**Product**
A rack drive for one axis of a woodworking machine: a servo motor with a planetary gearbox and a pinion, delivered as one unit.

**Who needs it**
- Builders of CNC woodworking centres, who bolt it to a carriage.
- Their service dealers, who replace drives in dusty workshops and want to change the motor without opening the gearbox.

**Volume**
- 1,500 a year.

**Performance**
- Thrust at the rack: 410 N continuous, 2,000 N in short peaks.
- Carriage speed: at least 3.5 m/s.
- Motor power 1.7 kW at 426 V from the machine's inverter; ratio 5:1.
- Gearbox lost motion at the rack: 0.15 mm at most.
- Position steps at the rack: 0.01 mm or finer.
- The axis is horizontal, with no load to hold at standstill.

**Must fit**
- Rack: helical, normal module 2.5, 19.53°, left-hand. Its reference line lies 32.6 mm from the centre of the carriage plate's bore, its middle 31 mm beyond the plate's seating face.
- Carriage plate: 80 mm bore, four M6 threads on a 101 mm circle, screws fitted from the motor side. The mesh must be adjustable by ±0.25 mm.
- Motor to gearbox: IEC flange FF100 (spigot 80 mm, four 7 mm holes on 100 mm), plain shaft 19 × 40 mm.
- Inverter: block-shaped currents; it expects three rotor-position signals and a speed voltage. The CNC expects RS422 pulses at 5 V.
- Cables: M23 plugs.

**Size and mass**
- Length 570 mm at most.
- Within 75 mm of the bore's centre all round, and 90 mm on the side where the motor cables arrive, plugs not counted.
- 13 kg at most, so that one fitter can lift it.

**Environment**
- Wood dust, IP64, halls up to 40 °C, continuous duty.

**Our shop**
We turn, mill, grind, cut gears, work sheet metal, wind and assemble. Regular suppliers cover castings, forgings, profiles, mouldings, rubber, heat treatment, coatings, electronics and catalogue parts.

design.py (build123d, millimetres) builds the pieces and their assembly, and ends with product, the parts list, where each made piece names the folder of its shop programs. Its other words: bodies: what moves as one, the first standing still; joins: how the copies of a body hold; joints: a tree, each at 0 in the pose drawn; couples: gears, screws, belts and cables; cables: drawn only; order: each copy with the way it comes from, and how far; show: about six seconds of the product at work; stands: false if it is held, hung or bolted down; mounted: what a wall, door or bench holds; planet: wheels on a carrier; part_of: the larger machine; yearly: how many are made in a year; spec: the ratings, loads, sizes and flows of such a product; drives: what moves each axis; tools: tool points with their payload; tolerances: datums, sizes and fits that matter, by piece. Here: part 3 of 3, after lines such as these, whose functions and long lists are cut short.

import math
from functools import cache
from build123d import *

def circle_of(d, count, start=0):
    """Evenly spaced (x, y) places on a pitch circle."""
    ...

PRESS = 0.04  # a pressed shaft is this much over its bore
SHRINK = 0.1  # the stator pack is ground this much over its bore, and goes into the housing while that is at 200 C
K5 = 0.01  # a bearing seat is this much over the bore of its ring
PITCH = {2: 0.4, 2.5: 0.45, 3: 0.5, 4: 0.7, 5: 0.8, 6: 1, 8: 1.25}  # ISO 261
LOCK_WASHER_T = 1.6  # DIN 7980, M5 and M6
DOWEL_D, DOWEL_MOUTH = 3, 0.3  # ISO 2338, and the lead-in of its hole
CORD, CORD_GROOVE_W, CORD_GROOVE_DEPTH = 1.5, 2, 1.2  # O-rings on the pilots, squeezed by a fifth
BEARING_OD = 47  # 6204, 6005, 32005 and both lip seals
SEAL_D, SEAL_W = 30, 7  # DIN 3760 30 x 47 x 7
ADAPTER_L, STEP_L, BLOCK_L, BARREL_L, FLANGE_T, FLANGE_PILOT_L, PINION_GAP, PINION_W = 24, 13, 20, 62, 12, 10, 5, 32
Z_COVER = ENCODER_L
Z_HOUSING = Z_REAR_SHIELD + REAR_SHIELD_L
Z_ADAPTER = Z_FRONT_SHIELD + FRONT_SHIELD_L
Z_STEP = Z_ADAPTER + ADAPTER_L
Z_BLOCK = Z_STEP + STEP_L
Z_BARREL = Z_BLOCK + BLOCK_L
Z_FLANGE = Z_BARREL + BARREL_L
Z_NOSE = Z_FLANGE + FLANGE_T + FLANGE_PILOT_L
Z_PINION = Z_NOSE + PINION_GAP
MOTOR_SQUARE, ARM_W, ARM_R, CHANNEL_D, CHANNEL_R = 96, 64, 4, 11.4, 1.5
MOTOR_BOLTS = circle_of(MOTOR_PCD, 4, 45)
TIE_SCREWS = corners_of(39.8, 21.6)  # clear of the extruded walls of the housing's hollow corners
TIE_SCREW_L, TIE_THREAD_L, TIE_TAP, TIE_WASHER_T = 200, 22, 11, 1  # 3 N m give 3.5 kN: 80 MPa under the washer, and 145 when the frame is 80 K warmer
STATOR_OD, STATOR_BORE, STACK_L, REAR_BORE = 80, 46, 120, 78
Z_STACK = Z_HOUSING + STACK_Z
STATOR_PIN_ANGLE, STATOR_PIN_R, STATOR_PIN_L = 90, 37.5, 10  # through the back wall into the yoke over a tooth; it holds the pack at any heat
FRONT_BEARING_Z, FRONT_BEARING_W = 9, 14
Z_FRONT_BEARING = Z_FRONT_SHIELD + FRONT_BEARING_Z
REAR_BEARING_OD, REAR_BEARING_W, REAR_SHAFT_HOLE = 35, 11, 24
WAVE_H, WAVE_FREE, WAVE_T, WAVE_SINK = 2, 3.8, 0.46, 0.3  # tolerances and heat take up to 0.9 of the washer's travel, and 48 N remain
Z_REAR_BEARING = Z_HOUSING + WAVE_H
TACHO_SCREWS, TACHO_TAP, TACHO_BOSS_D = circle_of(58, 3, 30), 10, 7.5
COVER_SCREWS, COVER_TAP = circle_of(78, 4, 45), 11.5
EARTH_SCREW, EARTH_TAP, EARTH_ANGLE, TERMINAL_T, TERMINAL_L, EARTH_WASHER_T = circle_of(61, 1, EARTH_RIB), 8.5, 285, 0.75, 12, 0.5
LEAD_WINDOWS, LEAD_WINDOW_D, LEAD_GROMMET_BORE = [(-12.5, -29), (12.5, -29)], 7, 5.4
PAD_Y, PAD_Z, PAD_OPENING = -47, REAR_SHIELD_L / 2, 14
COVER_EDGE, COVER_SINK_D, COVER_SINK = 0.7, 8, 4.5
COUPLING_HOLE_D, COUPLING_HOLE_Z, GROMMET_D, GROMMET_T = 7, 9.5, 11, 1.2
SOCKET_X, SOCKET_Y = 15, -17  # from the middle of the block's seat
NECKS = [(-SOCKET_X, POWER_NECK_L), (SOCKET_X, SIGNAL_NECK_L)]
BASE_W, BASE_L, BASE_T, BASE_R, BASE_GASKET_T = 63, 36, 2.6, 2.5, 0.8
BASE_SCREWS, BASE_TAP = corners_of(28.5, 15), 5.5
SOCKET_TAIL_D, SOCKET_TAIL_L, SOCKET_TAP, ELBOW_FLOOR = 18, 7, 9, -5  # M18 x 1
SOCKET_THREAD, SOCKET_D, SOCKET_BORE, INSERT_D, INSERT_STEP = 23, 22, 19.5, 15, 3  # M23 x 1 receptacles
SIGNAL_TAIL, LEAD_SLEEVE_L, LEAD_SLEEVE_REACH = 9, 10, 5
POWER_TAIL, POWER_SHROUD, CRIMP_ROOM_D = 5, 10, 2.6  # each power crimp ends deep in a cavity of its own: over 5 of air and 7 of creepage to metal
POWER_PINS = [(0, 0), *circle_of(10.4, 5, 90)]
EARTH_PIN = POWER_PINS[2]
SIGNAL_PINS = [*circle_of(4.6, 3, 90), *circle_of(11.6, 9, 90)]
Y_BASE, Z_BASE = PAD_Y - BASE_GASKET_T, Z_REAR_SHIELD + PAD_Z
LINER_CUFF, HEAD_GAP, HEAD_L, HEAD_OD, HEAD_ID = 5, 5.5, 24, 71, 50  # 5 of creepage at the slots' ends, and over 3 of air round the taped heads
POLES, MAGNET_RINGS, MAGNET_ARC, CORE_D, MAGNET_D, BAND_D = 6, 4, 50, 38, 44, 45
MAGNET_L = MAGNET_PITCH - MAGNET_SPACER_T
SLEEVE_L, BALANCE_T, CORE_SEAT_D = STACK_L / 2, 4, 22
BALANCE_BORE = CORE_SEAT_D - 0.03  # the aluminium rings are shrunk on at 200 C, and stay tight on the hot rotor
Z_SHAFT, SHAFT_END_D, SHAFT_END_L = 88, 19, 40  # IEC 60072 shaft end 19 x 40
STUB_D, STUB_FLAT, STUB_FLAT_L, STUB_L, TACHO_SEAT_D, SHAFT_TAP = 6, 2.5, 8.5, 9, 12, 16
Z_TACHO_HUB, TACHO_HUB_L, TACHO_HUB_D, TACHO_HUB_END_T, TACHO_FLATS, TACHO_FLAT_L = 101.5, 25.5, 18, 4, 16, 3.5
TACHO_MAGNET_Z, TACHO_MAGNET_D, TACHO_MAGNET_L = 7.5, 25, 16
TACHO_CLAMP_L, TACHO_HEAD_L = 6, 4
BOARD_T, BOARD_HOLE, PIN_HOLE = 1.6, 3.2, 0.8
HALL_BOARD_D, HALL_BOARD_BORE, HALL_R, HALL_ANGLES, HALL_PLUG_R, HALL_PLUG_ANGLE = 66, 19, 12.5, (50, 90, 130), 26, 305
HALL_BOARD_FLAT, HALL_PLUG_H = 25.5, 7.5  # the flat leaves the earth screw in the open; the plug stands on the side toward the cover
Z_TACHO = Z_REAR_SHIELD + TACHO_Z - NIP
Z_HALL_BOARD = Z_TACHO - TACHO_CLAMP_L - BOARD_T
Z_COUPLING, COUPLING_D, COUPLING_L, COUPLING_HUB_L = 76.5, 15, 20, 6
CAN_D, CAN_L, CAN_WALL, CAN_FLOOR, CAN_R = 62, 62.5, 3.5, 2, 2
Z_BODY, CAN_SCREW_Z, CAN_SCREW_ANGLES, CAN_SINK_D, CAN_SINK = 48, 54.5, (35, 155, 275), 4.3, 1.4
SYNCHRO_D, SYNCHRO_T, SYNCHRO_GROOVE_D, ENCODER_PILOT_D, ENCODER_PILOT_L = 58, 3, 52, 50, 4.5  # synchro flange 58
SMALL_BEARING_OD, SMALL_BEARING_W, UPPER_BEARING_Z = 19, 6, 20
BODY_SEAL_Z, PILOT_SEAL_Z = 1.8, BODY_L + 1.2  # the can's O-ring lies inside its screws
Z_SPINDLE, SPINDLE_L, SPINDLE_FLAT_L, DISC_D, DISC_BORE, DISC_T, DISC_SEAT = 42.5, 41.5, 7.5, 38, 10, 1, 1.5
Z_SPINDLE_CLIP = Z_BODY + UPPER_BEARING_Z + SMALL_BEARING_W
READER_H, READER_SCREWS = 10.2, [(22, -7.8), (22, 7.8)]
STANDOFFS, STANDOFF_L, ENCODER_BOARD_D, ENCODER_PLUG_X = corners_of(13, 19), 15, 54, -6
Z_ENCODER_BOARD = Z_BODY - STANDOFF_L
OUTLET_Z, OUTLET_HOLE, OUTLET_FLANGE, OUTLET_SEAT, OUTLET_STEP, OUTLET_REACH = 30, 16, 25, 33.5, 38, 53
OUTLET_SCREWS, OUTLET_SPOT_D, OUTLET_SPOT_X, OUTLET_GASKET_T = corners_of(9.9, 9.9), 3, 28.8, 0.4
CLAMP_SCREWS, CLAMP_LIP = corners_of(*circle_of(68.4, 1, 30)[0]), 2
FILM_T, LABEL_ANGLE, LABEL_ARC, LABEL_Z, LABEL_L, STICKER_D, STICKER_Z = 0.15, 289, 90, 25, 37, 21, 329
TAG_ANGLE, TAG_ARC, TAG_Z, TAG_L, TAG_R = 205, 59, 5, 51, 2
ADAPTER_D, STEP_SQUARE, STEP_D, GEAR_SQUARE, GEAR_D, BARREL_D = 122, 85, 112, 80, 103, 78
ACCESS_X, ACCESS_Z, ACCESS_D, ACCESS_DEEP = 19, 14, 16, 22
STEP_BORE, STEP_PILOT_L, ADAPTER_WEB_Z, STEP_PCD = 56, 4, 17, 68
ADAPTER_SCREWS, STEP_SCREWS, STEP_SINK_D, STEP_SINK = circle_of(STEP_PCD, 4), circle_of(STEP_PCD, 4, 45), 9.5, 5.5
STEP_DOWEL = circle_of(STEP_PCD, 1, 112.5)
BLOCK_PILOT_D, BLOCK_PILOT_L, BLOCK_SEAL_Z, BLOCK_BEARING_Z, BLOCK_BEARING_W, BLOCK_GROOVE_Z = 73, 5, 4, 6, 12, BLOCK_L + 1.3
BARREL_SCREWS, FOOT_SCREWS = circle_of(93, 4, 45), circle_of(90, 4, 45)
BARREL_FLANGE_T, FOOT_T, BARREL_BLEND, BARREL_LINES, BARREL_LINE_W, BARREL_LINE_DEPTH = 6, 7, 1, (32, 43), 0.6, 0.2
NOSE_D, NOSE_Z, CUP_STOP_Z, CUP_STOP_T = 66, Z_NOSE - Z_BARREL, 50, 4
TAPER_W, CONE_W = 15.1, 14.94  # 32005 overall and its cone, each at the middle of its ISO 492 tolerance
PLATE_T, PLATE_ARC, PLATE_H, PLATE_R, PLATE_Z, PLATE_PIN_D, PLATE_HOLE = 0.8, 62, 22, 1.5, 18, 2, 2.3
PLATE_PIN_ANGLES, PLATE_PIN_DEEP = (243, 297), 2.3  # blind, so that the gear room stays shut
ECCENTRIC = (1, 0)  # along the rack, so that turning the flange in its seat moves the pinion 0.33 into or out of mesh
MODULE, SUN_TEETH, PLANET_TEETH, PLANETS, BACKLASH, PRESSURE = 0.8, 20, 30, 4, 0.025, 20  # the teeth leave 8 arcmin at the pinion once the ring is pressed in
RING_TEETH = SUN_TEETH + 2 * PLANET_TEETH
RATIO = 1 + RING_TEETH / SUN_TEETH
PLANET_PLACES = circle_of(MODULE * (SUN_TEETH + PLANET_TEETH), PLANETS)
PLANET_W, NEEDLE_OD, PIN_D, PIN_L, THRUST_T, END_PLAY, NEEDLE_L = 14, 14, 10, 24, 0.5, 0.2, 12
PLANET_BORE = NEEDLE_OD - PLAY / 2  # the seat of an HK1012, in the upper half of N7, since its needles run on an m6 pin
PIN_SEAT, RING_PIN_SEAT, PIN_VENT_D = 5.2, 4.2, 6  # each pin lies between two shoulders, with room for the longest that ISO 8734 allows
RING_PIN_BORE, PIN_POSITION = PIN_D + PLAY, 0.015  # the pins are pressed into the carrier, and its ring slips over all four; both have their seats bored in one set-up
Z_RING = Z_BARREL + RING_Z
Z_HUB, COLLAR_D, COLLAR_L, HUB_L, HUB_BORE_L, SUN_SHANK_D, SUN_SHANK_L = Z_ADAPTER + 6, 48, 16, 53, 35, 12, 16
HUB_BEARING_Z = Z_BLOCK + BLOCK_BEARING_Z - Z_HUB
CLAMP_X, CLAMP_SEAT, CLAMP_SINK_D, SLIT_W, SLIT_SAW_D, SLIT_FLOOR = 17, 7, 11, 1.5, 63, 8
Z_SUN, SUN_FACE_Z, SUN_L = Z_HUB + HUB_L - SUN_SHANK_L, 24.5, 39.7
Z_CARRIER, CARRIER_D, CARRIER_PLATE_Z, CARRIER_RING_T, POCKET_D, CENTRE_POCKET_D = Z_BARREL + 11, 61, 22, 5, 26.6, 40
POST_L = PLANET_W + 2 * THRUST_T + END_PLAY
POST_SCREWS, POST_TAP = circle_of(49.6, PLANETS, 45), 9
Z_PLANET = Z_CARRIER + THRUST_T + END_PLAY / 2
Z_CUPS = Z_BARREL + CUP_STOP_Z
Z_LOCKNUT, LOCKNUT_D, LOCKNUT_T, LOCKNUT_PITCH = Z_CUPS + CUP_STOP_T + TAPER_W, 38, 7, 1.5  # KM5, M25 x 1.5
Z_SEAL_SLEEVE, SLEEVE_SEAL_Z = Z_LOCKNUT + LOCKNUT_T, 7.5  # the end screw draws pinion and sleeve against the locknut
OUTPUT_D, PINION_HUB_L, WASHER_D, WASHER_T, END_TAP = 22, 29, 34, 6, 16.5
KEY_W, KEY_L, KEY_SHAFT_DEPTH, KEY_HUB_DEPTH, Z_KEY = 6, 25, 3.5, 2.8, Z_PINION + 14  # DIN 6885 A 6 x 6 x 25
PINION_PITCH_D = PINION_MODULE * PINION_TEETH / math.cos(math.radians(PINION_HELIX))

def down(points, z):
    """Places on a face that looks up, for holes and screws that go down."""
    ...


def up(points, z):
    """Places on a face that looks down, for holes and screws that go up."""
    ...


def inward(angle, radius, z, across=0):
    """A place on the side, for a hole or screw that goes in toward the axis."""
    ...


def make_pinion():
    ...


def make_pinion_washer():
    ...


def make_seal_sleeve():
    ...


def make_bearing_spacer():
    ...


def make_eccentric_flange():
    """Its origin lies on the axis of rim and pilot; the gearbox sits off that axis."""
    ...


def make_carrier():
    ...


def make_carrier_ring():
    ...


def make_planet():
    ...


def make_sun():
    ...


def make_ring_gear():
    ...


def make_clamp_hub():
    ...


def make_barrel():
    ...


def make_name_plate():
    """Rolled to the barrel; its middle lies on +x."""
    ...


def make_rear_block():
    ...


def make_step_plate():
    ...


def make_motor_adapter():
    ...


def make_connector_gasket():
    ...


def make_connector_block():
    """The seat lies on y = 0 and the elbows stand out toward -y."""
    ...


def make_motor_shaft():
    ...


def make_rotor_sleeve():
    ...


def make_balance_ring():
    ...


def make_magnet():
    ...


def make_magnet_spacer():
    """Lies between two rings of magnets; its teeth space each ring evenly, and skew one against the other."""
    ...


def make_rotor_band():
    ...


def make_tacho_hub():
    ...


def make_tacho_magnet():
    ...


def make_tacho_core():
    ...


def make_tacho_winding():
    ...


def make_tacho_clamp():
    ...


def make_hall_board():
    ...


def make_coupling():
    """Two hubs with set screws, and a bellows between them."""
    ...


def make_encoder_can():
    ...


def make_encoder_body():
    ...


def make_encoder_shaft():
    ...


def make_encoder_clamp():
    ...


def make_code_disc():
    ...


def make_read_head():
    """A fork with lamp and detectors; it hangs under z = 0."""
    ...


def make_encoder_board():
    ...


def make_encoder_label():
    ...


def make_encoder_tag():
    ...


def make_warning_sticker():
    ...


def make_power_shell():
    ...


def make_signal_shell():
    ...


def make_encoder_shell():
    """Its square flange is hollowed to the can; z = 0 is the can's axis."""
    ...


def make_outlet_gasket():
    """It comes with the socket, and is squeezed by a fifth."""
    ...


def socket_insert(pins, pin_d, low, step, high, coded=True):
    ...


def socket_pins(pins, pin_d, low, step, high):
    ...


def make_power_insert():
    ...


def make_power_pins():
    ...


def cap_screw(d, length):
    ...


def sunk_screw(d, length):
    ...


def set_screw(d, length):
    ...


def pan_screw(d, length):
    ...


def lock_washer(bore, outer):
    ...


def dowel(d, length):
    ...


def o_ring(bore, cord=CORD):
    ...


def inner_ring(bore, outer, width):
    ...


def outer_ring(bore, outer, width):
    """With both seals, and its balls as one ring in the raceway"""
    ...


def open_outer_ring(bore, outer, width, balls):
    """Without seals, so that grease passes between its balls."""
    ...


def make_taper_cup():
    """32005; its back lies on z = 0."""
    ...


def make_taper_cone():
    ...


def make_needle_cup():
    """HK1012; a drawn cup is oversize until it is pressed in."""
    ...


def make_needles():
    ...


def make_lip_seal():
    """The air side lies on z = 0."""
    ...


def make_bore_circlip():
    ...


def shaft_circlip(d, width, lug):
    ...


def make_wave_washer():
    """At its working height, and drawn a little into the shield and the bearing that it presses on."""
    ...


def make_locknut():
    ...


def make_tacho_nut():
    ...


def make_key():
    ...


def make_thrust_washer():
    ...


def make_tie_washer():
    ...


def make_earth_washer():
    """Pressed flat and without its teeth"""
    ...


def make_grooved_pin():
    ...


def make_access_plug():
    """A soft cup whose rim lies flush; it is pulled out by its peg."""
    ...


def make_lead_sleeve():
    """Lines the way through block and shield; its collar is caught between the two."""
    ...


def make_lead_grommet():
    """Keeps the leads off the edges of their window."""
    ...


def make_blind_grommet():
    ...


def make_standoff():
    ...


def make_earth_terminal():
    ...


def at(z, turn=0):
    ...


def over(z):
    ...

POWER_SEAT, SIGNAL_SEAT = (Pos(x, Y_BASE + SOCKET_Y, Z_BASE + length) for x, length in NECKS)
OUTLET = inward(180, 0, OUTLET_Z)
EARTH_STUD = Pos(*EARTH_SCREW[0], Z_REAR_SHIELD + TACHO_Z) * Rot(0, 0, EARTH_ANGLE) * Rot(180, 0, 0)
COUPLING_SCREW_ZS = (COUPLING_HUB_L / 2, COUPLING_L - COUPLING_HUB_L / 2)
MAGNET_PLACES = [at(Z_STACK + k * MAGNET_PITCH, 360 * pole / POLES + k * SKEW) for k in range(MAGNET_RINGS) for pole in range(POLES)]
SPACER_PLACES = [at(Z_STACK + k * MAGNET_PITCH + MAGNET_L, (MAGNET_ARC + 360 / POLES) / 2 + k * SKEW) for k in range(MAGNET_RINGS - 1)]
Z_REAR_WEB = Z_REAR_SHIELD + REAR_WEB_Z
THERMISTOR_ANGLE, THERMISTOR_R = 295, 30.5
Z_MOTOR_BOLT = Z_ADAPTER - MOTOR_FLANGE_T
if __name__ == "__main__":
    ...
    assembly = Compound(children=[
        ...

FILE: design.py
        *[place * make_tie_washer() for place in up(TIE_SCREWS, Z_REAR_WEB)],  # Tie washer
        *[place * cap_screw(5, TIE_SCREW_L) for place in up(TIE_SCREWS, Z_REAR_WEB - TIE_WASHER_T)],  # Tie screw
        *[place * make_lead_grommet() for place in down(LEAD_WINDOWS, Z_REAR_WEB)],  # Lead grommet
        *[place * cap_screw(4, 30) for place in up(COVER_SCREWS, Z_COVER + COVER_SINK)],  # Cover screw
        inward(90, MOTOR_SQUARE / 2 - GROMMET_T, Z_COVER + COUPLING_HOLE_Z) * make_blind_grommet(),  # Blind grommet-1
        inward(270, MOTOR_SQUARE / 2, STICKER_Z) * make_warning_sticker(),  # Warning sticker-1
        at(Z_SHAFT) * make_motor_shaft(),  # Motor shaft-1
        *[at(Z_STACK + z) * make_rotor_sleeve() for z in (SLEEVE_L, 0)],  # Rotor sleeve
        *[at(Z_STACK + z) * make_balance_ring() for z in (STACK_L, -BALANCE_T)],  # Balance ring
        *[place * make_magnet() for place in MAGNET_PLACES],  # Magnet
        *[place * make_magnet_spacer() for place in SPACER_PLACES],  # Magnet spacer
        at(Z_STACK) * make_rotor_band(),  # Rotor band-1
        at(Z_FRONT_BEARING) * inner_ring(20, BEARING_OD, FRONT_BEARING_W),  # Front bearing inner-1
        at(Z_FRONT_BEARING) * outer_ring(20, BEARING_OD, FRONT_BEARING_W),  # Front bearing outer-1
        at(Z_FRONT_BEARING + FRONT_BEARING_W) * shaft_circlip(20, 2.6, 4),  # Shaft circlip-1
        *[at(z) * make_bore_circlip() for z in (Z_FRONT_BEARING + FRONT_BEARING_W, Z_BLOCK + BLOCK_BEARING_Z + BLOCK_BEARING_W)],  # Bore circlip
        at(Z_REAR_BEARING) * inner_ring(15, REAR_BEARING_OD, REAR_BEARING_W),  # Rear bearing inner-1
        at(Z_REAR_BEARING) * outer_ring(15, REAR_BEARING_OD, REAR_BEARING_W),  # Rear bearing outer-1
        at(Z_HOUSING - WAVE_SINK) * make_wave_washer(),  # Wave washer-1
        at(Z_TACHO_HUB) * make_tacho_hub(),  # Tacho hub-1
        at(Z_TACHO_HUB + TACHO_MAGNET_Z) * make_tacho_magnet(),  # Tacho magnet-1
        over(Z_TACHO_HUB) * make_tacho_nut(),  # Tacho nut-1
        at(Z_TACHO) * make_tacho_core(),  # Tacho core-1
        at(Z_TACHO) * make_tacho_winding(),  # Tacho winding-1
        *[place * make_tacho_clamp() for place in down(TACHO_SCREWS, Z_TACHO - TACHO_CLAMP_L)],  # Tacho clamp
        at(Z_HALL_BOARD) * make_hall_board(),  # Hall board-1
        *[place * cap_screw(3, 16) for place in up(TACHO_SCREWS, Z_HALL_BOARD)],  # Tacho screw
        EARTH_STUD * make_earth_terminal(),  # Earth terminal-1
        EARTH_STUD * Pos(0, 0, TERMINAL_T) * make_earth_washer(),  # Earth washer-1
        EARTH_STUD * Pos(0, 0, TERMINAL_T + EARTH_WASHER_T) * cap_screw(4, 8),  # Earth screw-1
        Pos(0, PAD_Y + 0.1, Z_BASE) * Rot(90, 0, 0) * make_connector_gasket(),  # Connector gasket-1
        Pos(0, Y_BASE, Z_BASE) * make_connector_block(),  # Connector block-1
        *[inward(270, BASE_T - Y_BASE, Z_BASE + z, x) * cap_screw(2.5, 8) for x, z in BASE_SCREWS],  # Connector screw
        *[inward(270, -Y_BASE, Z_BASE, x) * make_lead_sleeve() for x, _ in NECKS],  # Lead sleeve
        *[seat * Pos(0, 0, 0.4) * o_ring(20, 1) for seat in (POWER_SEAT, SIGNAL_SEAT)],  # Socket O-ring
        POWER_SEAT * make_power_shell(),  # Power socket shell-1
        POWER_SEAT * make_power_insert(),  # Power socket insert-1
        POWER_SEAT * make_power_pins(),  # Power socket pins-1
        SIGNAL_SEAT * make_signal_shell(),  # Signal socket shell-1
        SIGNAL_SEAT * socket_insert(SIGNAL_PINS, 1, -SOCKET_TAIL_L, INSERT_STEP, 17.5),  # Signal socket insert-1
        SIGNAL_SEAT * socket_pins(SIGNAL_PINS, 1, -SIGNAL_TAIL, INSERT_STEP, 17),  # Signal socket pins-1
        at(Z_COUPLING) * make_coupling(),  # Coupling-1
        *[inward(90, STUB_FLAT + 4, Z_COUPLING + z) * set_screw(3, 4) for z in COUPLING_SCREW_ZS],  # Coupling screw
        at(Z_BODY) * make_encoder_body(),  # Encoder body-1
        at(0) * make_encoder_can(),  # Encoder can-1
        at(Z_BODY + BODY_SEAL_Z + CORD_GROOVE_W / 2) * o_ring(52),  # Can O-ring-1
        at(Z_BODY + PILOT_SEAL_Z + CORD_GROOVE_W / 2) * o_ring(47),  # Encoder O-ring-1
        at(Z_SPINDLE) * make_encoder_shaft(),  # Encoder shaft-1
        *[at(Z_BODY + z) * inner_ring(STUB_D, SMALL_BEARING_OD, SMALL_BEARING_W) for z in (0, UPPER_BEARING_Z)],  # Encoder bearing inner
        *[at(Z_BODY + z) * outer_ring(STUB_D, SMALL_BEARING_OD, SMALL_BEARING_W) for z in (0, UPPER_BEARING_Z)],  # Encoder bearing outer
        at(Z_SPINDLE_CLIP) * shaft_circlip(6, 1.3, 2.7),  # Encoder circlip-1
        at(Z_SPINDLE + DISC_SEAT - DISC_T) * make_code_disc(),  # Code disc-1
        at(Z_BODY) * make_read_head(),  # Read head-1
        *[place * cap_screw(2.5, 16) for place in up(READER_SCREWS, Z_BODY - READER_H)],  # Read head screw
        *[place * make_standoff() for place in up(STANDOFFS, Z_BODY)],  # Standoff
        over(Z_ENCODER_BOARD) * make_encoder_board(),  # Encoder board-1
        *[place * cap_screw(3, 6) for place in up(STANDOFFS, Z_ENCODER_BOARD - BOARD_T)],  # Board screw
        *[inward(a, CAN_D / 2 - CAN_SINK, CAN_SCREW_Z) * pan_screw(2, 6) for a in CAN_SCREW_ANGLES],  # Can screw
        OUTLET * make_outlet_gasket(),  # Encoder socket gasket-1
        OUTLET * make_encoder_shell(),  # Encoder socket shell-1
        OUTLET * socket_insert(SIGNAL_PINS, 1, CAN_D / 2, OUTLET_STEP, OUTLET_REACH - 2, coded=False),  # Encoder socket insert-1
        OUTLET * socket_pins(SIGNAL_PINS, 1, CAN_D / 2 - 2, OUTLET_STEP, OUTLET_REACH - 2.5),  # Encoder socket pins-1
        *[inward(180, OUTLET_SEAT, OUTLET_Z + z, y) * cap_screw(2.5, 8) for y, z in OUTLET_SCREWS],  # Socket screw
        at(LABEL_Z, LABEL_ANGLE) * make_encoder_label(),  # Encoder label-1
        at(TAG_Z, TAG_ANGLE) * make_encoder_tag(),  # Encoder tag-1
        *[place * make_encoder_clamp() for place in down(CLAMP_SCREWS, Z_COVER - SYNCHRO_T - CLAMP_LIP)],  # Encoder clamp
        *[place * cap_screw(3, 10) for place in up(CLAMP_SCREWS, Z_COVER - SYNCHRO_T - CLAMP_LIP)],  # Encoder clamp screw
        at(Z_ADAPTER) * make_motor_adapter(),  # Motor adapter-1
        inward(270, MOTOR_SQUARE / 2, Z_ADAPTER + ACCESS_Z, ACCESS_X) * make_access_plug(),  # Access plug-1
        *[place * lock_washer(6.1, 9.9) for place in up(MOTOR_BOLTS, Z_MOTOR_BOLT) + up(FOOT_SCREWS, Z_FLANGE - FOOT_T)],  # Lock washer M6
        *[place * cap_screw(6, 20) for place in up(MOTOR_BOLTS, Z_MOTOR_BOLT - LOCK_WASHER_T)],  # Motor screw
        *[place * cap_screw(6, 20) for place in up(FOOT_SCREWS, Z_FLANGE - FOOT_T - LOCK_WASHER_T)],  # Flange screw
        at(Z_STEP) * make_step_plate(),  # Step plate-1
        *[place * dowel(DOWEL_D, 20) for place in down(STEP_DOWEL, Z_STEP - 3.5)],  # Step dowel
        *[place * cap_screw(5, 16) for place in up(ADAPTER_SCREWS, Z_ADAPTER + ADAPTER_WEB_Z)],  # Adapter screw
        *[place * cap_screw(5, 16) for place in up(STEP_SCREWS, Z_STEP + STEP_SINK)],  # Step screw
        at(Z_BLOCK) * make_rear_block(),  # Rear block-1
        at(Z_BLOCK + BLOCK_GROOVE_Z + CORD_GROOVE_W / 2) * o_ring(70),  # Gearbox O-ring-1
        at(Z_BLOCK + BLOCK_SEAL_Z - SEAL_W) * make_lip_seal(),  # Lip seal-1
        over(Z_NOSE) * make_lip_seal(),  # Lip seal-2
        at(Z_BLOCK + BLOCK_BEARING_Z) * inner_ring(25, BEARING_OD, BLOCK_BEARING_W),  # Input bearing inner-1
        at(Z_BLOCK + BLOCK_BEARING_Z) * open_outer_ring(25, BEARING_OD, BLOCK_BEARING_W, 10),  # Input bearing outer-1
        at(Z_HUB) * make_clamp_hub(),  # Clamp hub-1
        inward(270, CLAMP_SEAT, Z_HUB + COLLAR_L / 2, CLAMP_X) * cap_screw(6, 20),  # Clamp screw-1
        at(Z_HUB + HUB_BEARING_Z + BLOCK_BEARING_W) * shaft_circlip(25, 3, 4.4),  # Hub circlip-1
        at(Z_SUN) * make_sun(),  # Sun-1
        at(Z_BARREL) * make_barrel(),  # Barrel-1
        *[place * lock_washer(5.1, 8.8) for place in down(BARREL_SCREWS, Z_BARREL + BARREL_FLANGE_T)],  # Lock washer M5
        *[place * cap_screw(5, 16) for place in down(BARREL_SCREWS, Z_BARREL + BARREL_FLANGE_T + LOCK_WASHER_T)],  # Barrel screw
        at(Z_BARREL + PLATE_Z, 270) * make_name_plate(),  # Name plate-1
        *[inward(a, BARREL_D / 2 + PLATE_T, Z_BARREL + PLATE_Z) * make_grooved_pin() for a in PLATE_PIN_ANGLES],  # Grooved pin
        at(Z_RING) * make_ring_gear(),  # Ring gear-1
        at(Z_CARRIER) * make_carrier(),  # Carrier-1
        at(Z_CARRIER - CARRIER_RING_T) * make_carrier_ring(),  # Carrier ring-1
        *[place * sunk_screw(4, 12) for place in up(POST_SCREWS, Z_CARRIER - CARRIER_RING_T)],  # Carrier screw
        *[place * dowel(PIN_D + K5, PIN_L) for place in down(PLANET_PLACES, Z_CARRIER + POST_L + PIN_SEAT - PIN_L)],  # Planet pin
        *[place * Rot(0, 0, 180 / PLANET_TEETH + 90 * k) * make_planet() for k, place in enumerate(down(PLANET_PLACES, Z_PLANET))],  # Planet
        *[place * make_needle_cup() for place in down(PLANET_PLACES, Z_PLANET + (PLANET_W - NEEDLE_L) / 2)],  # Needle cup
        *[place * make_needles() for place in down(PLANET_PLACES, Z_PLANET + (PLANET_W - NEEDLE_L) / 2)],  # Needles
        *[place * make_thrust_washer() for place in down(PLANET_PLACES, Z_CARRIER + POST_L - THRUST_T) + down(PLANET_PLACES, Z_CARRIER)],  # Thrust washer
        *[place * make_taper_cup() for place in (over(Z_CUPS), at(Z_CUPS + CUP_STOP_T))],  # Output bearing cup
        *[place * make_taper_cone() for place in (over(Z_CUPS), at(Z_CUPS + CUP_STOP_T))],  # Output bearing cone
        at(Z_CUPS + CONE_W - TAPER_W) * make_bearing_spacer(),  # Bearing spacer-1
        at(Z_LOCKNUT) * make_locknut(),  # Locknut-1
        at(Z_SEAL_SLEEVE) * make_seal_sleeve(),  # Seal sleeve-1
        at(Z_SEAL_SLEEVE + SLEEVE_SEAL_Z + CORD_GROOVE_W / 2) * o_ring(OUTPUT_D),  # Sleeve O-ring-1
        Pos(*ECCENTRIC, Z_FLANGE) * make_eccentric_flange(),  # Eccentric flange-1
        inward(0, OUTPUT_D / 2 - KEY_SHAFT_DEPTH, Z_KEY) * make_key(),  # Key-1
        at(Z_PINION) * make_pinion(),  # Pinion-1
        at(Z_PINION + PINION_HUB_L) * make_pinion_washer(),  # Pinion washer-1
        at(Z_PINION + PINION_HUB_L + WASHER_T) * sunk_screw(8, 20),  # Pinion screw-1
    ])


# ---- The product
GREY, BLACK = "#41443f paint", "#101114 paint"
ALLOY, EXTRUDED, GEAR_STEEL = "aluminium 6061-T6", "aluminium 6063-T6", "case-hardening steel 16MnCr5"
MADE = {
    "Stator housing": (EXTRUDED, GREY), "Front shield": (ALLOY, GREY), "Rear shield": (EXTRUDED, GREY), "Rear cover": (ALLOY, GREY),
    "Connector block": (ALLOY, GREY), "Cover gasket": ("rubber FKM", "black rubber"), "Connector gasket": ("rubber FKM", "black rubber"),
    "Motor shaft": ("steel C45", "steel"), "Rotor sleeve": ("steel C45", "steel"), "Balance ring": (ALLOY, "aluminium"),
    "Tacho hub": ("free-cutting steel 11SMnPb30", "steel"), "Tacho clamp": (ALLOY, "aluminium"), "Hall board": ("FR4", "green"),
    "Encoder body": (ALLOY, "aluminium"), "Encoder can": (ALLOY, "aluminium"), "Encoder shaft": ("stainless steel 303", "stainless steel"),
    "Encoder clamp": ("stainless steel 303", "stainless steel"), "Encoder board": ("FR4", "green"),
    "Motor adapter": (ALLOY, BLACK), "Step plate": (ALLOY, BLACK), "Rear block": (ALLOY, BLACK), "Barrel": (ALLOY, BLACK),
    "Name plate": ("aluminium 5052-H32", "aluminium"), "Eccentric flange": ("steel C45", "blackened steel"),
    "Clamp hub": ("alloy steel 42CrMo4", "steel"), "Sun": (GEAR_STEEL, "steel"), "Planet": (GEAR_STEEL, "steel"), "Ring gear": ("alloy steel 42CrMo4", "steel"),
    "Carrier": ("alloy steel 42CrMo4", "steel"), "Carrier ring": ("steel C45", "steel"), "Seal sleeve": (GEAR_STEEL, "steel"),
    "Pinion": (GEAR_STEEL, "steel"), "Pinion washer": ("steel C45", "blackened steel"), "Bearing spacer": ("steel C45", "steel"),
    "Magnet spacer": ("PPS-GF40", "black plastic"),
}
STANDARD = {
    "Cover screw": "ISO4762 M4x30", "Tacho screw": "ISO4762 M3x16", "Earth screw": "ISO4762 M4x8",
    "Connector screw": "ISO4762 M2.5x8", "Coupling screw": "ISO4026 M3x4", "Read head screw": "ISO4762 M2.5x16", "Board screw": "ISO4762 M3x6",
    "Can screw": "ISO7045 M2x6", "Socket screw": "ISO4762 M2.5x8", "Encoder clamp screw": "ISO4762 M3x10", "Motor screw": "ISO4762 M6x20",
    "Flange screw": "ISO4762 M6x20", "Adapter screw": "ISO4762 M5x16", "Step screw": "ISO4762 M5x16", "Barrel screw": "ISO4762 M5x16",
    "Clamp screw": "ISO4762 M6x20", "Carrier screw": "ISO10642 M4x12", "Pinion screw": "ISO10642 M8x20",
    "Dowel": "ISO2338 3x8", "Cover dowel": "ISO2338 3x10", "Step dowel": "ISO2338 3x20", "Stator pin": "ISO2338 3x10", "Tacho nut": "ISO4035 M8x0.75", "Tie washer": "ISO7089 M5",
    **{f"{name} bearing {ring}": f"BEARING {size}" for name, size in [("Front", 6204), ("Rear", 6202), ("Encoder", 626)] for ring in ("inner", "outer")},
}
# Every seal is of FKM, since the frame runs at about 100 C under its rated load.
O_RINGS = {
    "Front O-ring": "77x1.5", "Rear O-ring": "75x1.5", "Gearbox O-ring": "70x1.5", "Can O-ring": "52x1.5",
    "Encoder O-ring": "47x1.5", "Socket O-ring": "20x1", "Sleeve O-ring": "22x1.5", "Sealing ring": "5x1"}


def unit(name, material, finish, grams, **more):
    return {"bought": name, "material": material, "finish": finish, "grams": grams, **more}


def thread(male, d, pitch, start, end):
    return {"male": male, "d": d, "pitch": pitch, "from": list(start), "to": list(end)}


def socket(piece, shell, insert, grams, pin_grams, **more):
    return {
        f"{piece} socket shell": unit(shell, "brass, nickel plated", "nickel", grams, **more),
        f"{piece} socket insert": unit(insert, "PBT-GF30 V0", "black plastic", 4),
        f"{piece} socket pins": unit(insert, "brass, gold plated", "gold", pin_grams)}


def copies(name, count, first=1):
    return [f"{name}-{k}" for k in range(first, first + count)]


WOUND = "three-phase winding of enamelled copper wire, 6 poles, 65.5 V per 1000 rpm, 4.8 A, class F, with cuffed slot liners, wedges, phase paper and taped heads"
TACHO = "brushless tachogenerator stator 50 x 26 x 10, three-phase, 6 poles, 11 V per 1000 rpm"
TAPER, NEEDLE = "taper roller bearing 32005, 25 x 47 x 15", "needle roller bearing HK1012"
OUTLET_SOCKET = "receptacle M23 with curved flange, 12 pins, 160 V 7 A"
OPEN_BEARING = "deep groove ball bearing 6005 C3, open, 25 x 47 x 12"  # the wider clearance is for its m5 seat and the warm hub
SOCKET_TAIL = [thread(True, SOCKET_TAIL_D, 1, (0, 0, 0), (0, 0, -SOCKET_TAIL_L))]
BOUGHT = {
    "Stator core": unit(f"lamination pack IEC 56, {STATOR_OD + SHRINK} x 46 x {STACK_L}, 18 slots, M400-50A, ground outside within 0.01", "laminated silicon steel", "steel", 1975),
    "Slot liners": unit(WOUND, "aramid paper", "#e6dcc0 plastic", 15),
    "Winding": unit(WOUND, "copper", "copper", 760),
    "Thermistor": unit("PTC thermistor 150 C, DIN 44081, 30 V 1 mA", "ceramic", "blue plastic", 0.15),
    "Magnet": unit(f"arc magnet SmCo5, 44 x 38 x {MAGNET_L}, 50 degrees", "samarium cobalt", "nickel", 12.9),
    "Rotor band": unit("band of aramid roving in epoxy, 0.5 thick", "aramid cord, soaked in epoxy", "#c9a93c plastic", 11),
    "Tacho magnet": unit("ring magnet 25 x 18 x 16, six poles, ferrite", "ferrite", "dark grey", 18),
    "Tacho core": unit(TACHO, "laminated silicon steel", "steel", 80),
    "Tacho winding": unit(TACHO, "copper", "copper", 35),
    "Coupling": unit("bellows coupling 15 x 20, bores 6 and 6, 0.4 N m", "stainless steel", "stainless steel", 7,
                     threads=[thread(False, 3, PITCH[3], (0, COUPLING_D / 2, z), (0, STUB_D / 2, z)) for z in COUPLING_SCREW_ZS]),
    "Code disc": unit("glass code disc 38 x 10 x 1, 1500 lines and index", "glass", "clear", 2.6),
    "Read head": unit("optical encoder module, three channels, 300 kHz, 5 V 60 mA, to 100 C", "PBT-GF30", "black plastic", 3),
    "Standoff": unit("brass board pillar M3, 15 long, with stud", "brass", "brass", 3.3,
                     threads=[thread(True, 3, PITCH[3], (0, 0, 0), (0, 0, -6)), thread(False, 3, PITCH[3], (0, 0, STANDOFF_L), (0, 0, STANDOFF_L - 7))]),
    **socket("Power", "shell of a power receptacle M23", "snap-in insert for power receptacle M23, 6 crimp pins, earth spring, 630 V 28 A", 20, 3.5, threads=SOCKET_TAIL),
    **socket("Signal", "shell of a signal receptacle M23", "snap-in insert for signal receptacle M23, 12 crimp pins, 160 V 7 A", 22, 2, threads=SOCKET_TAIL),
    **socket("Encoder", OUTLET_SOCKET, OUTLET_SOCKET, 30, 1.7),
    "Encoder socket gasket": unit("flange gasket for receptacle M23, 25 x 25 x 0.5", "rubber FKM", "black rubber", 0.2),
    "Tie screw": unit("motor through bolt M5 x 200, hexagon socket, class 8.8", "bolt steel 23MnB4", "blackened steel", 32.5,
                      threads=[thread(True, 5, PITCH[5], (0, 0, TIE_THREAD_L - TIE_SCREW_L), (0, 0, -TIE_SCREW_L))]),
    "Earth terminal": unit("crimp ring terminal M4, bare, 0.5-1.5 mm2", "copper, tinned", "tin", 0.6),
    "Input bearing inner": unit(OPEN_BEARING, "bearing steel 100Cr6", "ground steel", 26),
    "Input bearing outer": unit(OPEN_BEARING, "bearing steel 100Cr6", "ground steel", 54),
    "Output bearing cup": unit(TAPER, "bearing steel 100Cr6", "ground steel", 36),
    "Output bearing cone": unit(TAPER, "bearing steel 100Cr6", "ground steel", 74),
    "Needle cup": unit(NEEDLE, "case-hardened sheet steel", "bright steel", 2.6),
    "Needles": unit(NEEDLE, "bearing steel 100Cr6", "bright steel", 2.2),
    "Planet pin": unit("hardened dowel pin 10 m6 x 24, steel, ISO 8734", "hardened steel, 60 HRC", "ground steel", 14.7),
    "Thrust washer": unit("hardened thrust washer 10 x 16 x 0.5", "hardened steel, 60 HRC", "steel", 0.5),
    "Locknut": unit("slotted nut KM5, M25 x 1.5", "steel", "blackened steel", 30, threads=[thread(False, 25, LOCKNUT_PITCH, (0, 0, 0), (0, 0, LOCKNUT_T))]),
    "Lip seal": unit("rotary shaft seal 30 x 47 x 7, type A, FKM", "rubber FKM", "black rubber", 16),
    "Key": unit("parallel key DIN6885 A 6 x 6 x 25, steel C45", "steel C45", "bright steel", 6.7),
    "Bore circlip": unit("bore circlip DIN 472 47 x 1.75, groove 49.5 x 1.85", "spring steel", "blackened spring steel", 6.5),
    "Shaft circlip": unit("shaft circlip DIN 471 20 x 1.2, groove 19 x 1.3", "spring steel", "blackened spring steel", 1.3),
    "Hub circlip": unit("shaft circlip DIN 471 25 x 1.2, groove 23.9 x 1.3", "spring steel", "blackened spring steel", 1.8),
    "Encoder circlip": unit("shaft circlip DIN 471 6 x 0.7, groove 5.7 x 0.8", "spring steel", "blackened spring steel", 0.1),
    "Wave washer": unit(f"wave spring for bearing 6202, 34.6 x 28 x {WAVE_T}, {WAVE_FREE} high when free, 96 N at {WAVE_H}", "spring steel", "bright steel", 1.2, flexible=True),
    "Lock washer M6": unit("spring lock washer M6, DIN 7980, square section, 6.1 x 9.9 x 1.6", "spring steel", "zinc steel", 0.5),
    "Lock washer M5": unit("spring lock washer M5, DIN 7980, square section, 5.1 x 8.8 x 1.6", "spring steel", "blackened steel", 0.4),
    "Earth washer": unit("serrated lock washer M4, DIN 6798 A 4.3", "spring steel", "zinc steel", 0.15),
    "Grooved pin": unit("grooved pin 2 x 3, round head, steel, ISO 8746", "mild steel", "zinc steel", 0.13),
    "Access plug": unit("soft snap-in cup plug 16 x 7, with pull peg, to 125 C", "TPE", "black plastic", 0.6),
    "Lead sleeve": unit("insulating bush with collar, for hole 14, 15 long", "PA6", "white plastic", 0.4),
    "Lead grommet": unit("silicone grommet for hole 7, wall 3.5", "silicone", "black rubber", 0.12),
    "Blind grommet": unit("rubber sealing plug 7", "rubber FKM", "black rubber", 0.4),
    "Warning sticker": unit("self-adhesive label, round 21", "PET", "#d8120c plastic", 0.1),
    "Encoder label": unit("self-adhesive foil label 49 x 37", "aluminium foil", "#aebcc2 paint", 0.6),
    "Encoder tag": unit("self-adhesive label 32 x 51", "PET", "#efe6d2 plastic", 0.3),
}

# Balls, rollers and needles, with their cages, move with one ring of their bearing
ROTOR = [
    "Motor shaft-1", *copies("Rotor sleeve", 2), *copies("Balance ring", 2), *copies("Magnet", POLES * MAGNET_RINGS), *copies("Magnet spacer", len(SPACER_PLACES)), "Rotor band-1",
    "Front bearing inner-1", "Rear bearing inner-1", "Shaft circlip-1", "Tacho hub-1", "Tacho magnet-1", "Tacho nut-1", "Coupling-1", *copies("Coupling screw", 2),
    "Encoder shaft-1", *copies("Encoder bearing inner", 2), "Encoder circlip-1", "Code disc-1",
    "Clamp hub-1", "Clamp screw-1", "Hub circlip-1", "Input bearing inner-1", "Sun-1"]
OUTPUT = [
    "Carrier-1", "Carrier ring-1", *copies("Carrier screw", PLANETS), *copies("Planet pin", PLANETS), *copies("Needles", PLANETS), *copies("Thrust washer", 2 * PLANETS),
    *copies("Output bearing cone", 2), "Bearing spacer-1", "Locknut-1", "Seal sleeve-1", "Sleeve O-ring-1", "Key-1", "Pinion-1", "Pinion washer-1", "Pinion screw-1"]
EACH_PLANET = range(1, PLANETS + 1)
# Both nuts and every screw without a lock washer go in with threadlocker, which also seals the encoder socket's screws; no join is listed for it
JOINS = [
    ["Stator core-1", "Stator housing-1", "press"], ["Stator pin-1", "Stator housing-1", "press"], ["Stator pin-1", "Stator core-1", "press"],
    ["Slot liners-1", "Stator core-1", "glue"], ["Thermistor-1", "Winding-1", "glue"],
    ["Dowel-1", "Stator housing-1", "press"], ["Dowel-2", "Stator housing-1", "press"],
    *[[pin, "Rear shield-1", "press"] for pin in copies("Cover dowel", 2)], ["Step dowel-1", "Step plate-1", "press"],
    *[[ring, "Motor shaft-1", "press"] for ring in copies("Rotor sleeve", 2) + copies("Balance ring", 2) + ["Front bearing inner-1", "Rear bearing inner-1"]],
    *[[magnet, f"Rotor sleeve-{2 - k // (2 * POLES)}", "glue"] for k, magnet in enumerate(copies("Magnet", POLES * MAGNET_RINGS))],
    *[[f"Magnet spacer-{k}", f"Magnet-{k * POLES}", "glue"] for k in range(1, MAGNET_RINGS)],
    ["Rotor band-1", "Magnet-1", "glue"], ["Tacho magnet-1", "Tacho hub-1", "glue"], ["Tacho winding-1", "Hall board-1", "solder"],
    ["Shaft circlip-1", "Motor shaft-1", "snap"], ["Hub circlip-1", "Clamp hub-1", "snap"], ["Encoder circlip-1", "Encoder shaft-1", "snap"],
    ["Bore circlip-1", "Front shield-1", "snap"], ["Bore circlip-2", "Rear block-1", "snap"],
    *[[ring, "Encoder shaft-1", "press"] for ring in copies("Encoder bearing inner", 2)], ["Code disc-1", "Encoder shaft-1", "glue"], ["Read head-1", "Encoder board-1", "solder"],
    ["Encoder label-1", "Encoder can-1", "glue"], ["Encoder tag-1", "Encoder can-1", "glue"], ["Warning sticker-1", "Front shield-1", "glue"],
    ["Blind grommet-1", "Rear cover-1", "press"], ["Access plug-1", "Motor adapter-1", "snap"], *[[grommet, "Rear shield-1", "snap"] for grommet in copies("Lead grommet", 2)],
    *[[f"{name} socket insert-1", f"{name} socket shell-1", "snap"] for name in ("Power", "Signal")],
    ["Clamp hub-1", "Motor shaft-1", "clamp"], ["Sun-1", "Clamp hub-1", "press"], ["Input bearing inner-1", "Clamp hub-1", "press"],
    ["Lip seal-1", "Rear block-1", "press"], ["Lip seal-2", "Barrel-1", "press"], ["Ring gear-1", "Barrel-1", "press"], ["Pinion-1", "Carrier-1", "press"],
    *[[cup, "Barrel-1", "press"] for cup in copies("Output bearing cup", 2)], *[[cone, "Carrier-1", "press"] for cone in copies("Output bearing cone", 2)],
    *[[pin, "Barrel-1", "press"] for pin in copies("Grooved pin", 2)],
    *[[f"Planet pin-{k}", "Carrier-1", "press"] for k in EACH_PLANET], *[[f"Needle cup-{k}", f"Planet-{k}", "press"] for k in EACH_PLANET],
]

ABOVE, BELOW, FRONT, BACK, LEFT, RIGHT = [0, 0, 1], [0, 0, -1], [0, -1, 0], [0, 1, 0], [-1, 0, 0], [1, 0, 0]


def put(names, way=None, travel=None, **more):
    step = {"put": [names] if isinstance(names, str) else names, **more}
    return {**step, "from": way, "travel": travel} if way else step


def group(name, *steps):
    return {"group": name, "steps": list(steps)}


def outward(angle):
    return [*circle_of(2, 1, angle)[0], 0]


def round_the_waist(name, rise, first=1):
    """Four copies that come in from the side, between the barrel's flanges."""
    return [put(copy, path=[[0, 0, rise], [x, y, 0]]) for copy, (x, y) in zip(copies(name, 4, first), circle_of(60, 4, 45))]


def bearing(name, k=1):
    return [f"{name} bearing inner-{k}", f"{name} bearing outer-{k}"]


ORDER = [
    put("Stator housing-1"),
    group("stator", put("Stator core-1"), put("Slot liners-1", ABOVE, 130), put("Winding-1", in_place="wound"), put("Thermistor-1", BELOW, 10)),
    put("@stator", ABOVE, 190), put("Stator pin-1", outward(STATOR_PIN_ANGLE), 15), put("Dowel-1", BELOW, 10), put("Dowel-2", ABOVE, 10),
    group("rotor", put("Motor shaft-1"), put("Balance ring-1", BELOW, 210), put("Rotor sleeve-1", BELOW, 210), put("Rotor sleeve-2", BELOW, 150),
          # The magnets are bonded unmagnetised, each ring between the teeth of a spacer, and magnetised once the band is on.
          *[step for k in range(MAGNET_RINGS - 1, 0, -1) for step in (put(copies("Magnet", POLES, 1 + k * POLES), BELOW, 200), put(f"Magnet spacer-{k}", BELOW, 200))],
          put(copies("Magnet", POLES), BELOW, 200), put("Balance ring-2", BELOW, 90), put("Rotor band-1", in_place="wound"),
          # The rotor is balanced to G2.5 in two planes by set screws in its rings; they differ from rotor to rotor and aren't drawn
          put(bearing("Rear"), BELOW, 70)),
    group("front end", put("Front shield-1"), put("Front O-ring-1", BELOW, 10), put(bearing("Front"), ABOVE, 30), put("Bore circlip-1", ABOVE, 15),
          put("@rotor", BELOW, 90), put("Shaft circlip-1", ABOVE, 50)),
    put("@front end", ABOVE, 250),
    group("rear end", put("Rear shield-1"), put("Rear O-ring-1", ABOVE, 20), put("Wave washer-1", ABOVE, 20), put(copies("Cover dowel", 2), BELOW, 12), put(copies("Lead grommet", 2), ABOVE, 20)),
    put("@rear end", BELOW, 70),
    *[step for k in range(1, 5) for step in (
        group(f"tie {k}", put(f"Tie screw-{k}"), put(f"Tie washer-{k}", ABOVE, 205), put(f"Sealing ring-{k}", ABOVE, 205)), put(f"@tie {k}", BELOW, 250))],
    group("tacho rotor", put("Tacho hub-1"), put("Tacho magnet-1", BELOW, 30)), put("@tacho rotor", BELOW, 45),
    put(["Tacho core-1", "Tacho winding-1"], BELOW, 45), put(copies("Tacho clamp", 3), BELOW, 30), put("Hall board-1", BELOW, 25), put(copies("Tacho screw", 3), BELOW, 40),
    # The shells are screwed in empty, and the block slides over the leads, which then stand out of the shells' mouths.
    group("connectors", put("Connector block-1"), put(copies("Lead sleeve", 2), BACK, 15), put(copies("Socket O-ring", 2), ABOVE, 10),
          put(["Power socket shell-1", "Signal socket shell-1"], ABOVE, 20)),
    put("Connector gasket-1", FRONT, 10), put("@connectors", FRONT, 20), put(copies("Connector screw", 4), FRONT, 40),
    # The pins are crimped there in the open and clipped into their inserts, which snap home unturned while the slack is drawn back into the shield.
    *[put([f"{name} socket insert-1", f"{name} socket pins-1"], ABOVE, 35) for name in ("Power", "Signal")],
    put("Earth terminal-1", BELOW, 40), put("Earth washer-1", BELOW, 40), put("Earth screw-1", BELOW, 45),
    # With the Hall board plugged in, direct current from U to V pulls the rotor into line; the hub is turned until Hall U switches, and its nut is tightened.
    put("Tacho nut-1", BELOW, 20),
    put("Coupling-1", BELOW, 20), put("Coupling screw-2", BACK, 50),
    put("Cover gasket-1", BELOW, 25), put("Rear cover-1", BELOW, 30), put(copies("Cover screw", 4), BELOW, 40),
    group("encoder", put("Encoder body-1"), put("Can O-ring-1", BELOW, 15), put("Encoder O-ring-1", ABOVE, 10), put(bearing("Encoder", 1), BELOW, 12),
          group("spindle", put("Encoder shaft-1"), put("Code disc-1", BELOW, 5)), put("@spindle", BELOW, 40),
          put(bearing("Encoder", 2), ABOVE, 20), put("Encoder circlip-1", ABOVE, 15), put("Read head-1", RIGHT, 25), put(copies("Read head screw", 2), BELOW, 25),
          put(copies("Standoff", len(STANDOFFS)), BELOW, 25), put("Encoder board-1", BELOW, 10), put(copies("Board screw", len(STANDOFFS)), BELOW, 12),
          # The socket goes on the can with its loom crimped; the loom is plugged in before the can goes on.
          group("can", put("Encoder can-1"), put("Encoder socket gasket-1", LEFT, 10), put([f"Encoder socket {part}-1" for part in ("shell", "insert", "pins")], LEFT, 15),
                put(copies("Socket screw", 4), LEFT, 35), put("Encoder label-1", outward(LABEL_ANGLE + LABEL_ARC / 2), 20), put("Encoder tag-1", outward(TAG_ANGLE + TAG_ARC / 2), 20)),
          put("@can", BELOW, 70), *[put(f"Can screw-{k}", outward(a), 12) for k, a in enumerate(CAN_SCREW_ANGLES, 1)]),
    put("@encoder", BELOW, 25),
    *[put(f"Encoder clamp-{k}", [x / math.hypot(x, y), y / math.hypot(x, y), 0], 30) for k, (x, y) in enumerate(CLAMP_SCREWS, 1)],
    put(copies("Encoder clamp screw", len(CLAMP_SCREWS)), BELOW, 80), put("Coupling screw-1", BACK, 50), put("Blind grommet-1", BACK, 10), put("Warning sticker-1", FRONT, 10),
    # Each taper roller bearing's cone is packed with 3 g of gear grease before it is fitted; the grease isn't drawn
    group("carrier", put("Carrier-1"), put(["Output bearing cone-1"], ABOVE, 90), put(copies("Planet pin", PLANETS), BELOW, 30), put(copies("Thrust washer", PLANETS), BELOW, 25),
          *[step for k in EACH_PLANET for step in (
              group(f"planet {k}", put(f"Planet-{k}"), put([f"Needle cup-{k}", f"Needles-{k}"], ABOVE, 15)), put(f"@planet {k}", BELOW, 25))],
          put(copies("Thrust washer", PLANETS, PLANETS + 1), BELOW, 10), put("Carrier ring-1", BELOW, 10), put(copies("Carrier screw", PLANETS), BELOW, 15)),
    group("input", put("Rear block-1"), put("Gearbox O-ring-1", ABOVE, 10), put("Lip seal-1", BELOW, 12), put(bearing("Input"), ABOVE, 25), put("Bore circlip-2", ABOVE, 12),
          group("hub", put("Clamp hub-1"), put("Sun-1", ABOVE, 20), put("Clamp screw-1", FRONT, 40)), put("@hub", BELOW, 55), put("Hub circlip-1", ABOVE, 35)),
    group("gearbox", put("Barrel-1"), put("Output bearing cup-1", BELOW, 55), put("Output bearing cup-2", ABOVE, 35), put("Ring gear-1", BELOW, 35),
          put("@carrier", BELOW, 125), put("Bearing spacer-1", ABOVE, 75), put("Output bearing cone-2", ABOVE, 70), put("Locknut-1", ABOVE, 55), put("Lip seal-2", ABOVE, 45),
          group("sleeve", put("Seal sleeve-1"), put("Sleeve O-ring-1", ABOVE, 10)), put("@sleeve", ABOVE, 45),
          # 19 g of gear grease go into the barrel, and 3 g into the open input bearing and the room behind each seal's lip; the grease isn't drawn
          put("@input", BELOW, 60), *round_the_waist("Lock washer M5", 5), *round_the_waist("Barrel screw", 17),
          put("Eccentric flange-1", ABOVE, 60), *round_the_waist("Lock washer M6", -5, 5), *round_the_waist("Flange screw", -21),
          put("Key-1", RIGHT, 10), put("Pinion-1", ABOVE, 35), put("Pinion washer-1", ABOVE, 10), put("Pinion screw-1", ABOVE, 25),
          group("step", put("Step plate-1"), put("Step dowel-1", ABOVE, 20)), put("@step", BELOW, 40), put(copies("Step screw", 4), BELOW, 45),
          put("Motor adapter-1", BELOW, 30), put(copies("Adapter screw", 4), BELOW, 40),
          put("Name plate-1", FRONT, 15), *[put(f"Grooved pin-{k}", outward(a), 8) for k, a in enumerate(PLATE_PIN_ANGLES, 1)]),
    put("@gearbox", ABOVE, 45), put(copies("Lock washer M6", 4), BELOW, 10), put(copies("Motor screw", 4), BELOW, 25), put("Access plug-1", FRONT, 10),
]


def lead(d, colour, *way):
    return {"d": d, "finish": f"{colour} plastic", "through": [["frame", list(point), list(heading)] for point, heading in way]}


LOOP_R, Z_LOOP_TOP, Z_LOOP_FOOT, Y_LOOP, LOOM_R = 6, Z_BASE - 7.5, Z_BASE - 15, -41.3, 9


def pin_tail(x, neck, tail, pin):
    return (x + pin[0], Y_BASE + SOCKET_Y + pin[1], Z_BASE + neck - tail), BELOW


def power_tail(pin):
    return [pin_tail(*NECKS[0], tail, pin) for tail in (POWER_TAIL, POWER_SHROUD)]


def slack_loop(side, lane):
    """From a sleeve, about 50 of slack hang laced together in the shield's front pocket, so that an insert can be drawn out of its shell."""
    x, y, z = side * (SOCKET_X - 2), Y_LOOP + lane, Z_LOOP_TOP + LOOP_R + lane
    back = x - 2 * side * LOOP_R
    return [((x, Y_BASE - 6, z), BACK), ((x, Y_LOOP - LOOP_R, z), BACK), ((x, y, Z_LOOP_TOP), BELOW), ((x, y, Z_LOOP_FOOT), BELOW),
            (((x + back) / 2, y, Z_LOOP_FOOT - LOOP_R), (-side, 0, 0)), ((back, y, Z_LOOP_FOOT), ABOVE), ((back, y, Z_LOOP_TOP), ABOVE)]


def through_window(window, dx, dy):
    return [((window[0] + dx, window[1] + dy, z), ABOVE) for z in (Z_REAR_WEB - 1, Z_HOUSING + 1)]


def phase_lead(colour, pin, lane, dx, dy):
    x, y = LEAD_WINDOWS[0]
    return lead(2, colour, *power_tail(pin), *slack_loop(-1, lane), *through_window((x, y), dx, dy), ((x + dx, y + dy, Z_STACK - HEAD_L), ABOVE))


def thermistor_lead(pin, lane, dx):
    bead = circle_of(2 * THERMISTOR_R, 1, THERMISTOR_ANGLE + 3 * dx)[0]
    return lead(1, "white", pin_tail(*NECKS[1], SIGNAL_TAIL, pin), *slack_loop(1, lane), *through_window(LEAD_WINDOWS[1], dx, 0), ((*bead, Z_STACK - HEAD_L - 2), ABOVE))


def hall_loom():
    """It hangs into the cover's room, and rises into its plug."""
    fall, plug = Vector(SOCKET_X + 2, Y_LOOP + 3), Vector(circle_of(2 * HALL_PLUG_R, 1, HALL_PLUG_ANGLE)[0])
    middle, z = (fall + plug) / 2, Z_HALL_BOARD - HALL_PLUG_H - 4
    return lead(3, "black", pin_tail(*NECKS[1], SIGNAL_TAIL, (0, -1)), ((fall.X, Y_BASE - 7, Z_BASE - 2), BACK), ((fall.X, fall.Y - LOOM_R, Z_BASE - 2), BACK),
                ((fall.X, fall.Y, Z_BASE - 2 - LOOM_R), BELOW), ((fall.X, fall.Y, z), BELOW), ((middle.X, middle.Y, z - LOOM_R), (plug - fall).normalized()),
                ((plug.X, plug.Y, z), ABOVE), ((plug.X, plug.Y, Z_HALL_BOARD - HALL_PLUG_H), ABOVE))


# Supplies, all from the machine's cabinet, where each has its fuse or current limit:
#   Motor: inverter on a 600 V DC link, 426 V, 4.8 A (6.3 A hot, 24 A peak); power socket U, V, W and earth, 1 mm2. No brake: its two pins stay free.
#   Hall board: 15 V, 60 mA from the inverter's controller; signal socket, with three Hall outputs and the tacho's three phases and star point (66 V) in one loom.
#   Thermistor: 30 V, 1 mA from the inverter's trip input; two leads on the signal socket.
#   Encoder board and read head: 5 V, 200 mA from the CNC; encoder socket, with A, B and index as RS422 pairs in one loom.
#   The machine's stop button makes the inverter brake the motor and then cuts its pulses; so does a thermistor trip or lost feedback.
# The looms are drawn as one strand each, and their wires are crimped to the sockets' pins
CABLES = [
    phase_lead("black", POWER_PINS[3], 0, 0, -1.3), phase_lead("brown", POWER_PINS[4], 2.5, -1.2, 0.8), phase_lead("grey", POWER_PINS[0], 5, 1.2, 0.8),
    # The earth lead needs no slack: its ring goes down the shell first, and is screwed on last.
    lead(2, "green", *power_tail(EARTH_PIN), ((-SOCKET_X - 3, PAD_Y - 4, Z_BASE - 2), BACK), ((EARTH_STUD * Pos(TERMINAL_L, 0, 1.65)).position, outward(EARTH_ANGLE + 180))),
    hall_loom(), thermistor_lead(SIGNAL_PINS[7], 3, 0.7), thermistor_lead(SIGNAL_PINS[6], 5, -0.7),
    # One loop of slack lies in the can, so that the can comes off far enough to reach the plug.
    lead(3, "black", ((2 - CAN_D / 2, 0, OUTLET_Z), RIGHT), ((-16, -8, 20), (0.45, -0.6, -0.65)), ((2, -17, 9), RIGHT), ((18, 0, 7), BACK), ((-2, 16, 8), LEFT),
         ((-19, 7, 19), (-0.1, -0.5, 0.86)), ((ENCODER_PLUG_X - 3, 0, Z_ENCODER_BOARD - BOARD_T - 2.1), RIGHT)),
]


def pin_seats(z, *datums):
    """The four seats of the planet pins, held to the face where carrier and ring meet, and to two rounds."""
    return {"general": "ISO 2768-mK", "datums": [list(point) for point in datums],
            "features": [{"at": [x, y, z], "size": "H6", "position": PIN_POSITION} for x, y in PLANET_PLACES]}


def fitted(d, z, size):
    """One round seat on the piece's axis, held to a band."""
    return {"general": "ISO 2768-mK", "features": [{"at": [0, d / 2, z], "size": size}]}


POST_FACE, PIN_SEAT_Z, RING_SEAT_Z = circle_of(CARRIER_D - 3, 1, 45)[0], POST_L + PIN_SEAT / 2, CARRIER_RING_T - RING_PIN_SEAT / 2
TOLERANCES = {
    "Carrier": pin_seats(PIN_SEAT_Z, (*POST_FACE, 0), ((25 + K5) / 2, 0, Z_CUPS - Z_CARRIER), (*PLANET_PLACES[0], PIN_SEAT_Z)),
    "Carrier ring": pin_seats(RING_SEAT_Z, (*POST_FACE, CARRIER_RING_T), *[(x, y, RING_SEAT_Z) for x, y in PLANET_PLACES[::2]]),
    "Planet": fitted(PLANET_BORE, PLANET_W / 2, [0, 0.01]),
    "Motor shaft": fitted(CORE_SEAT_D + PRESS, Z_STACK + STACK_L / 2 - Z_SHAFT, "h6"),
    "Balance ring": fitted(BALANCE_BORE, BALANCE_T / 2, "H7")}

MOTOR_RATED, MOTOR_PEAK, MOTOR_RPM, EFFICIENCY = 2.95, 15, 6000, 0.97
SEAL_DRAG = 0.1  # of both lip seals, at the motor
RATED = round((MOTOR_RATED - SEAL_DRAG) * RATIO * EFFICIENCY, 1)
product = {
    "name": "Rack drive: servo motor with planetary gearbox and helical pinion",
    "yearly": 1500,
    "pieces": {
        **{name: {"folder": name.lower().replace(" ", "_"), "material": material, "finish": finish} for name, (material, finish) in MADE.items()},
        **{name: {"bought": size} for name, size in STANDARD.items()},
        **{name: {"bought": f"ORING {size}", "material": "rubber FKM"} for name, size in O_RINGS.items()},
        **BOUGHT},
    "bodies": {"frame": ["Stator housing-1"], "output": OUTPUT, "rotor": ROTOR, **{f"planet {k}": [f"Planet-{k}", f"Needle cup-{k}"] for k in EACH_PLANET}},
    "joins": JOINS,
    "tolerances": TOLERANCES,
    "joints": [
        {"name": "pinion", "type": "hinge", "on": "frame", "moves": "output", "at": [0, 0, Z_CUPS], "axis": ABOVE},
        {"name": "rotor", "type": "hinge", "on": "frame", "moves": "rotor", "at": [0, 0, Z_FRONT_BEARING], "axis": ABOVE},
        *[{"name": f"planet {k}", "type": "hinge", "on": "output", "moves": f"planet {k}", "at": [x, y, Z_PLANET + PLANET_W / 2], "axis": ABOVE} for k, (x, y) in enumerate(PLANET_PLACES, 1)]],
    "couples": [
        *[{"follows": f"planet {k}", "drive": "pinion", "ratio": -RING_TEETH / PLANET_TEETH, "between": [f"Planet-{k}", "Ring gear-1"], "planet": True} for k in EACH_PLANET],
        {"follows": "rotor", "drive": "pinion", "ratio": RATIO, "between": ["Sun-1", "Planet-1"], "planet": True}],
    "drives": [{"joint": "pinion", "by": ["Winding-1", "Magnet-1"], "rated": RATED, "peak": round(MOTOR_PEAK * RATIO * EFFICIENCY), "speed": MOTOR_RPM * 6 / RATIO, "brake": False}],
    "tools": [{"on": "Pinion-1", "at": [0, 0, Z_PINION + PINION_W / 2], "payload_kg": 42}],
    "cables": CABLES,
    "order": ORDER,
    "show": [{"move": {"pinion": 360}, "seconds": 2}, {"move": {"pinion": 270}, "seconds": 0.8}, {"move": {"pinion": -180}, "seconds": 2.2}, {"move": {"pinion": 0}, "seconds": 1}],
    "stands": False,
    "mounted": ["Eccentric flange-1"],
    "part_of": "carriage of a CNC woodworking centre",
    "spec": {
        "size": [None, None, 528], "grams": 11000, "volts": 426, "watts": 1700, "ip": 64,
        "mates": [["Front shield-1", "PCD 100"]],
        "loads": [{"joint": "pinion", "newton_metres": RATED}, {"on": "Pinion-1", "newtons": 410, "way": RIGHT, "at": [0, -PINION_PITCH_D / 2, Z_PINION + PINION_W / 2]}]},
}
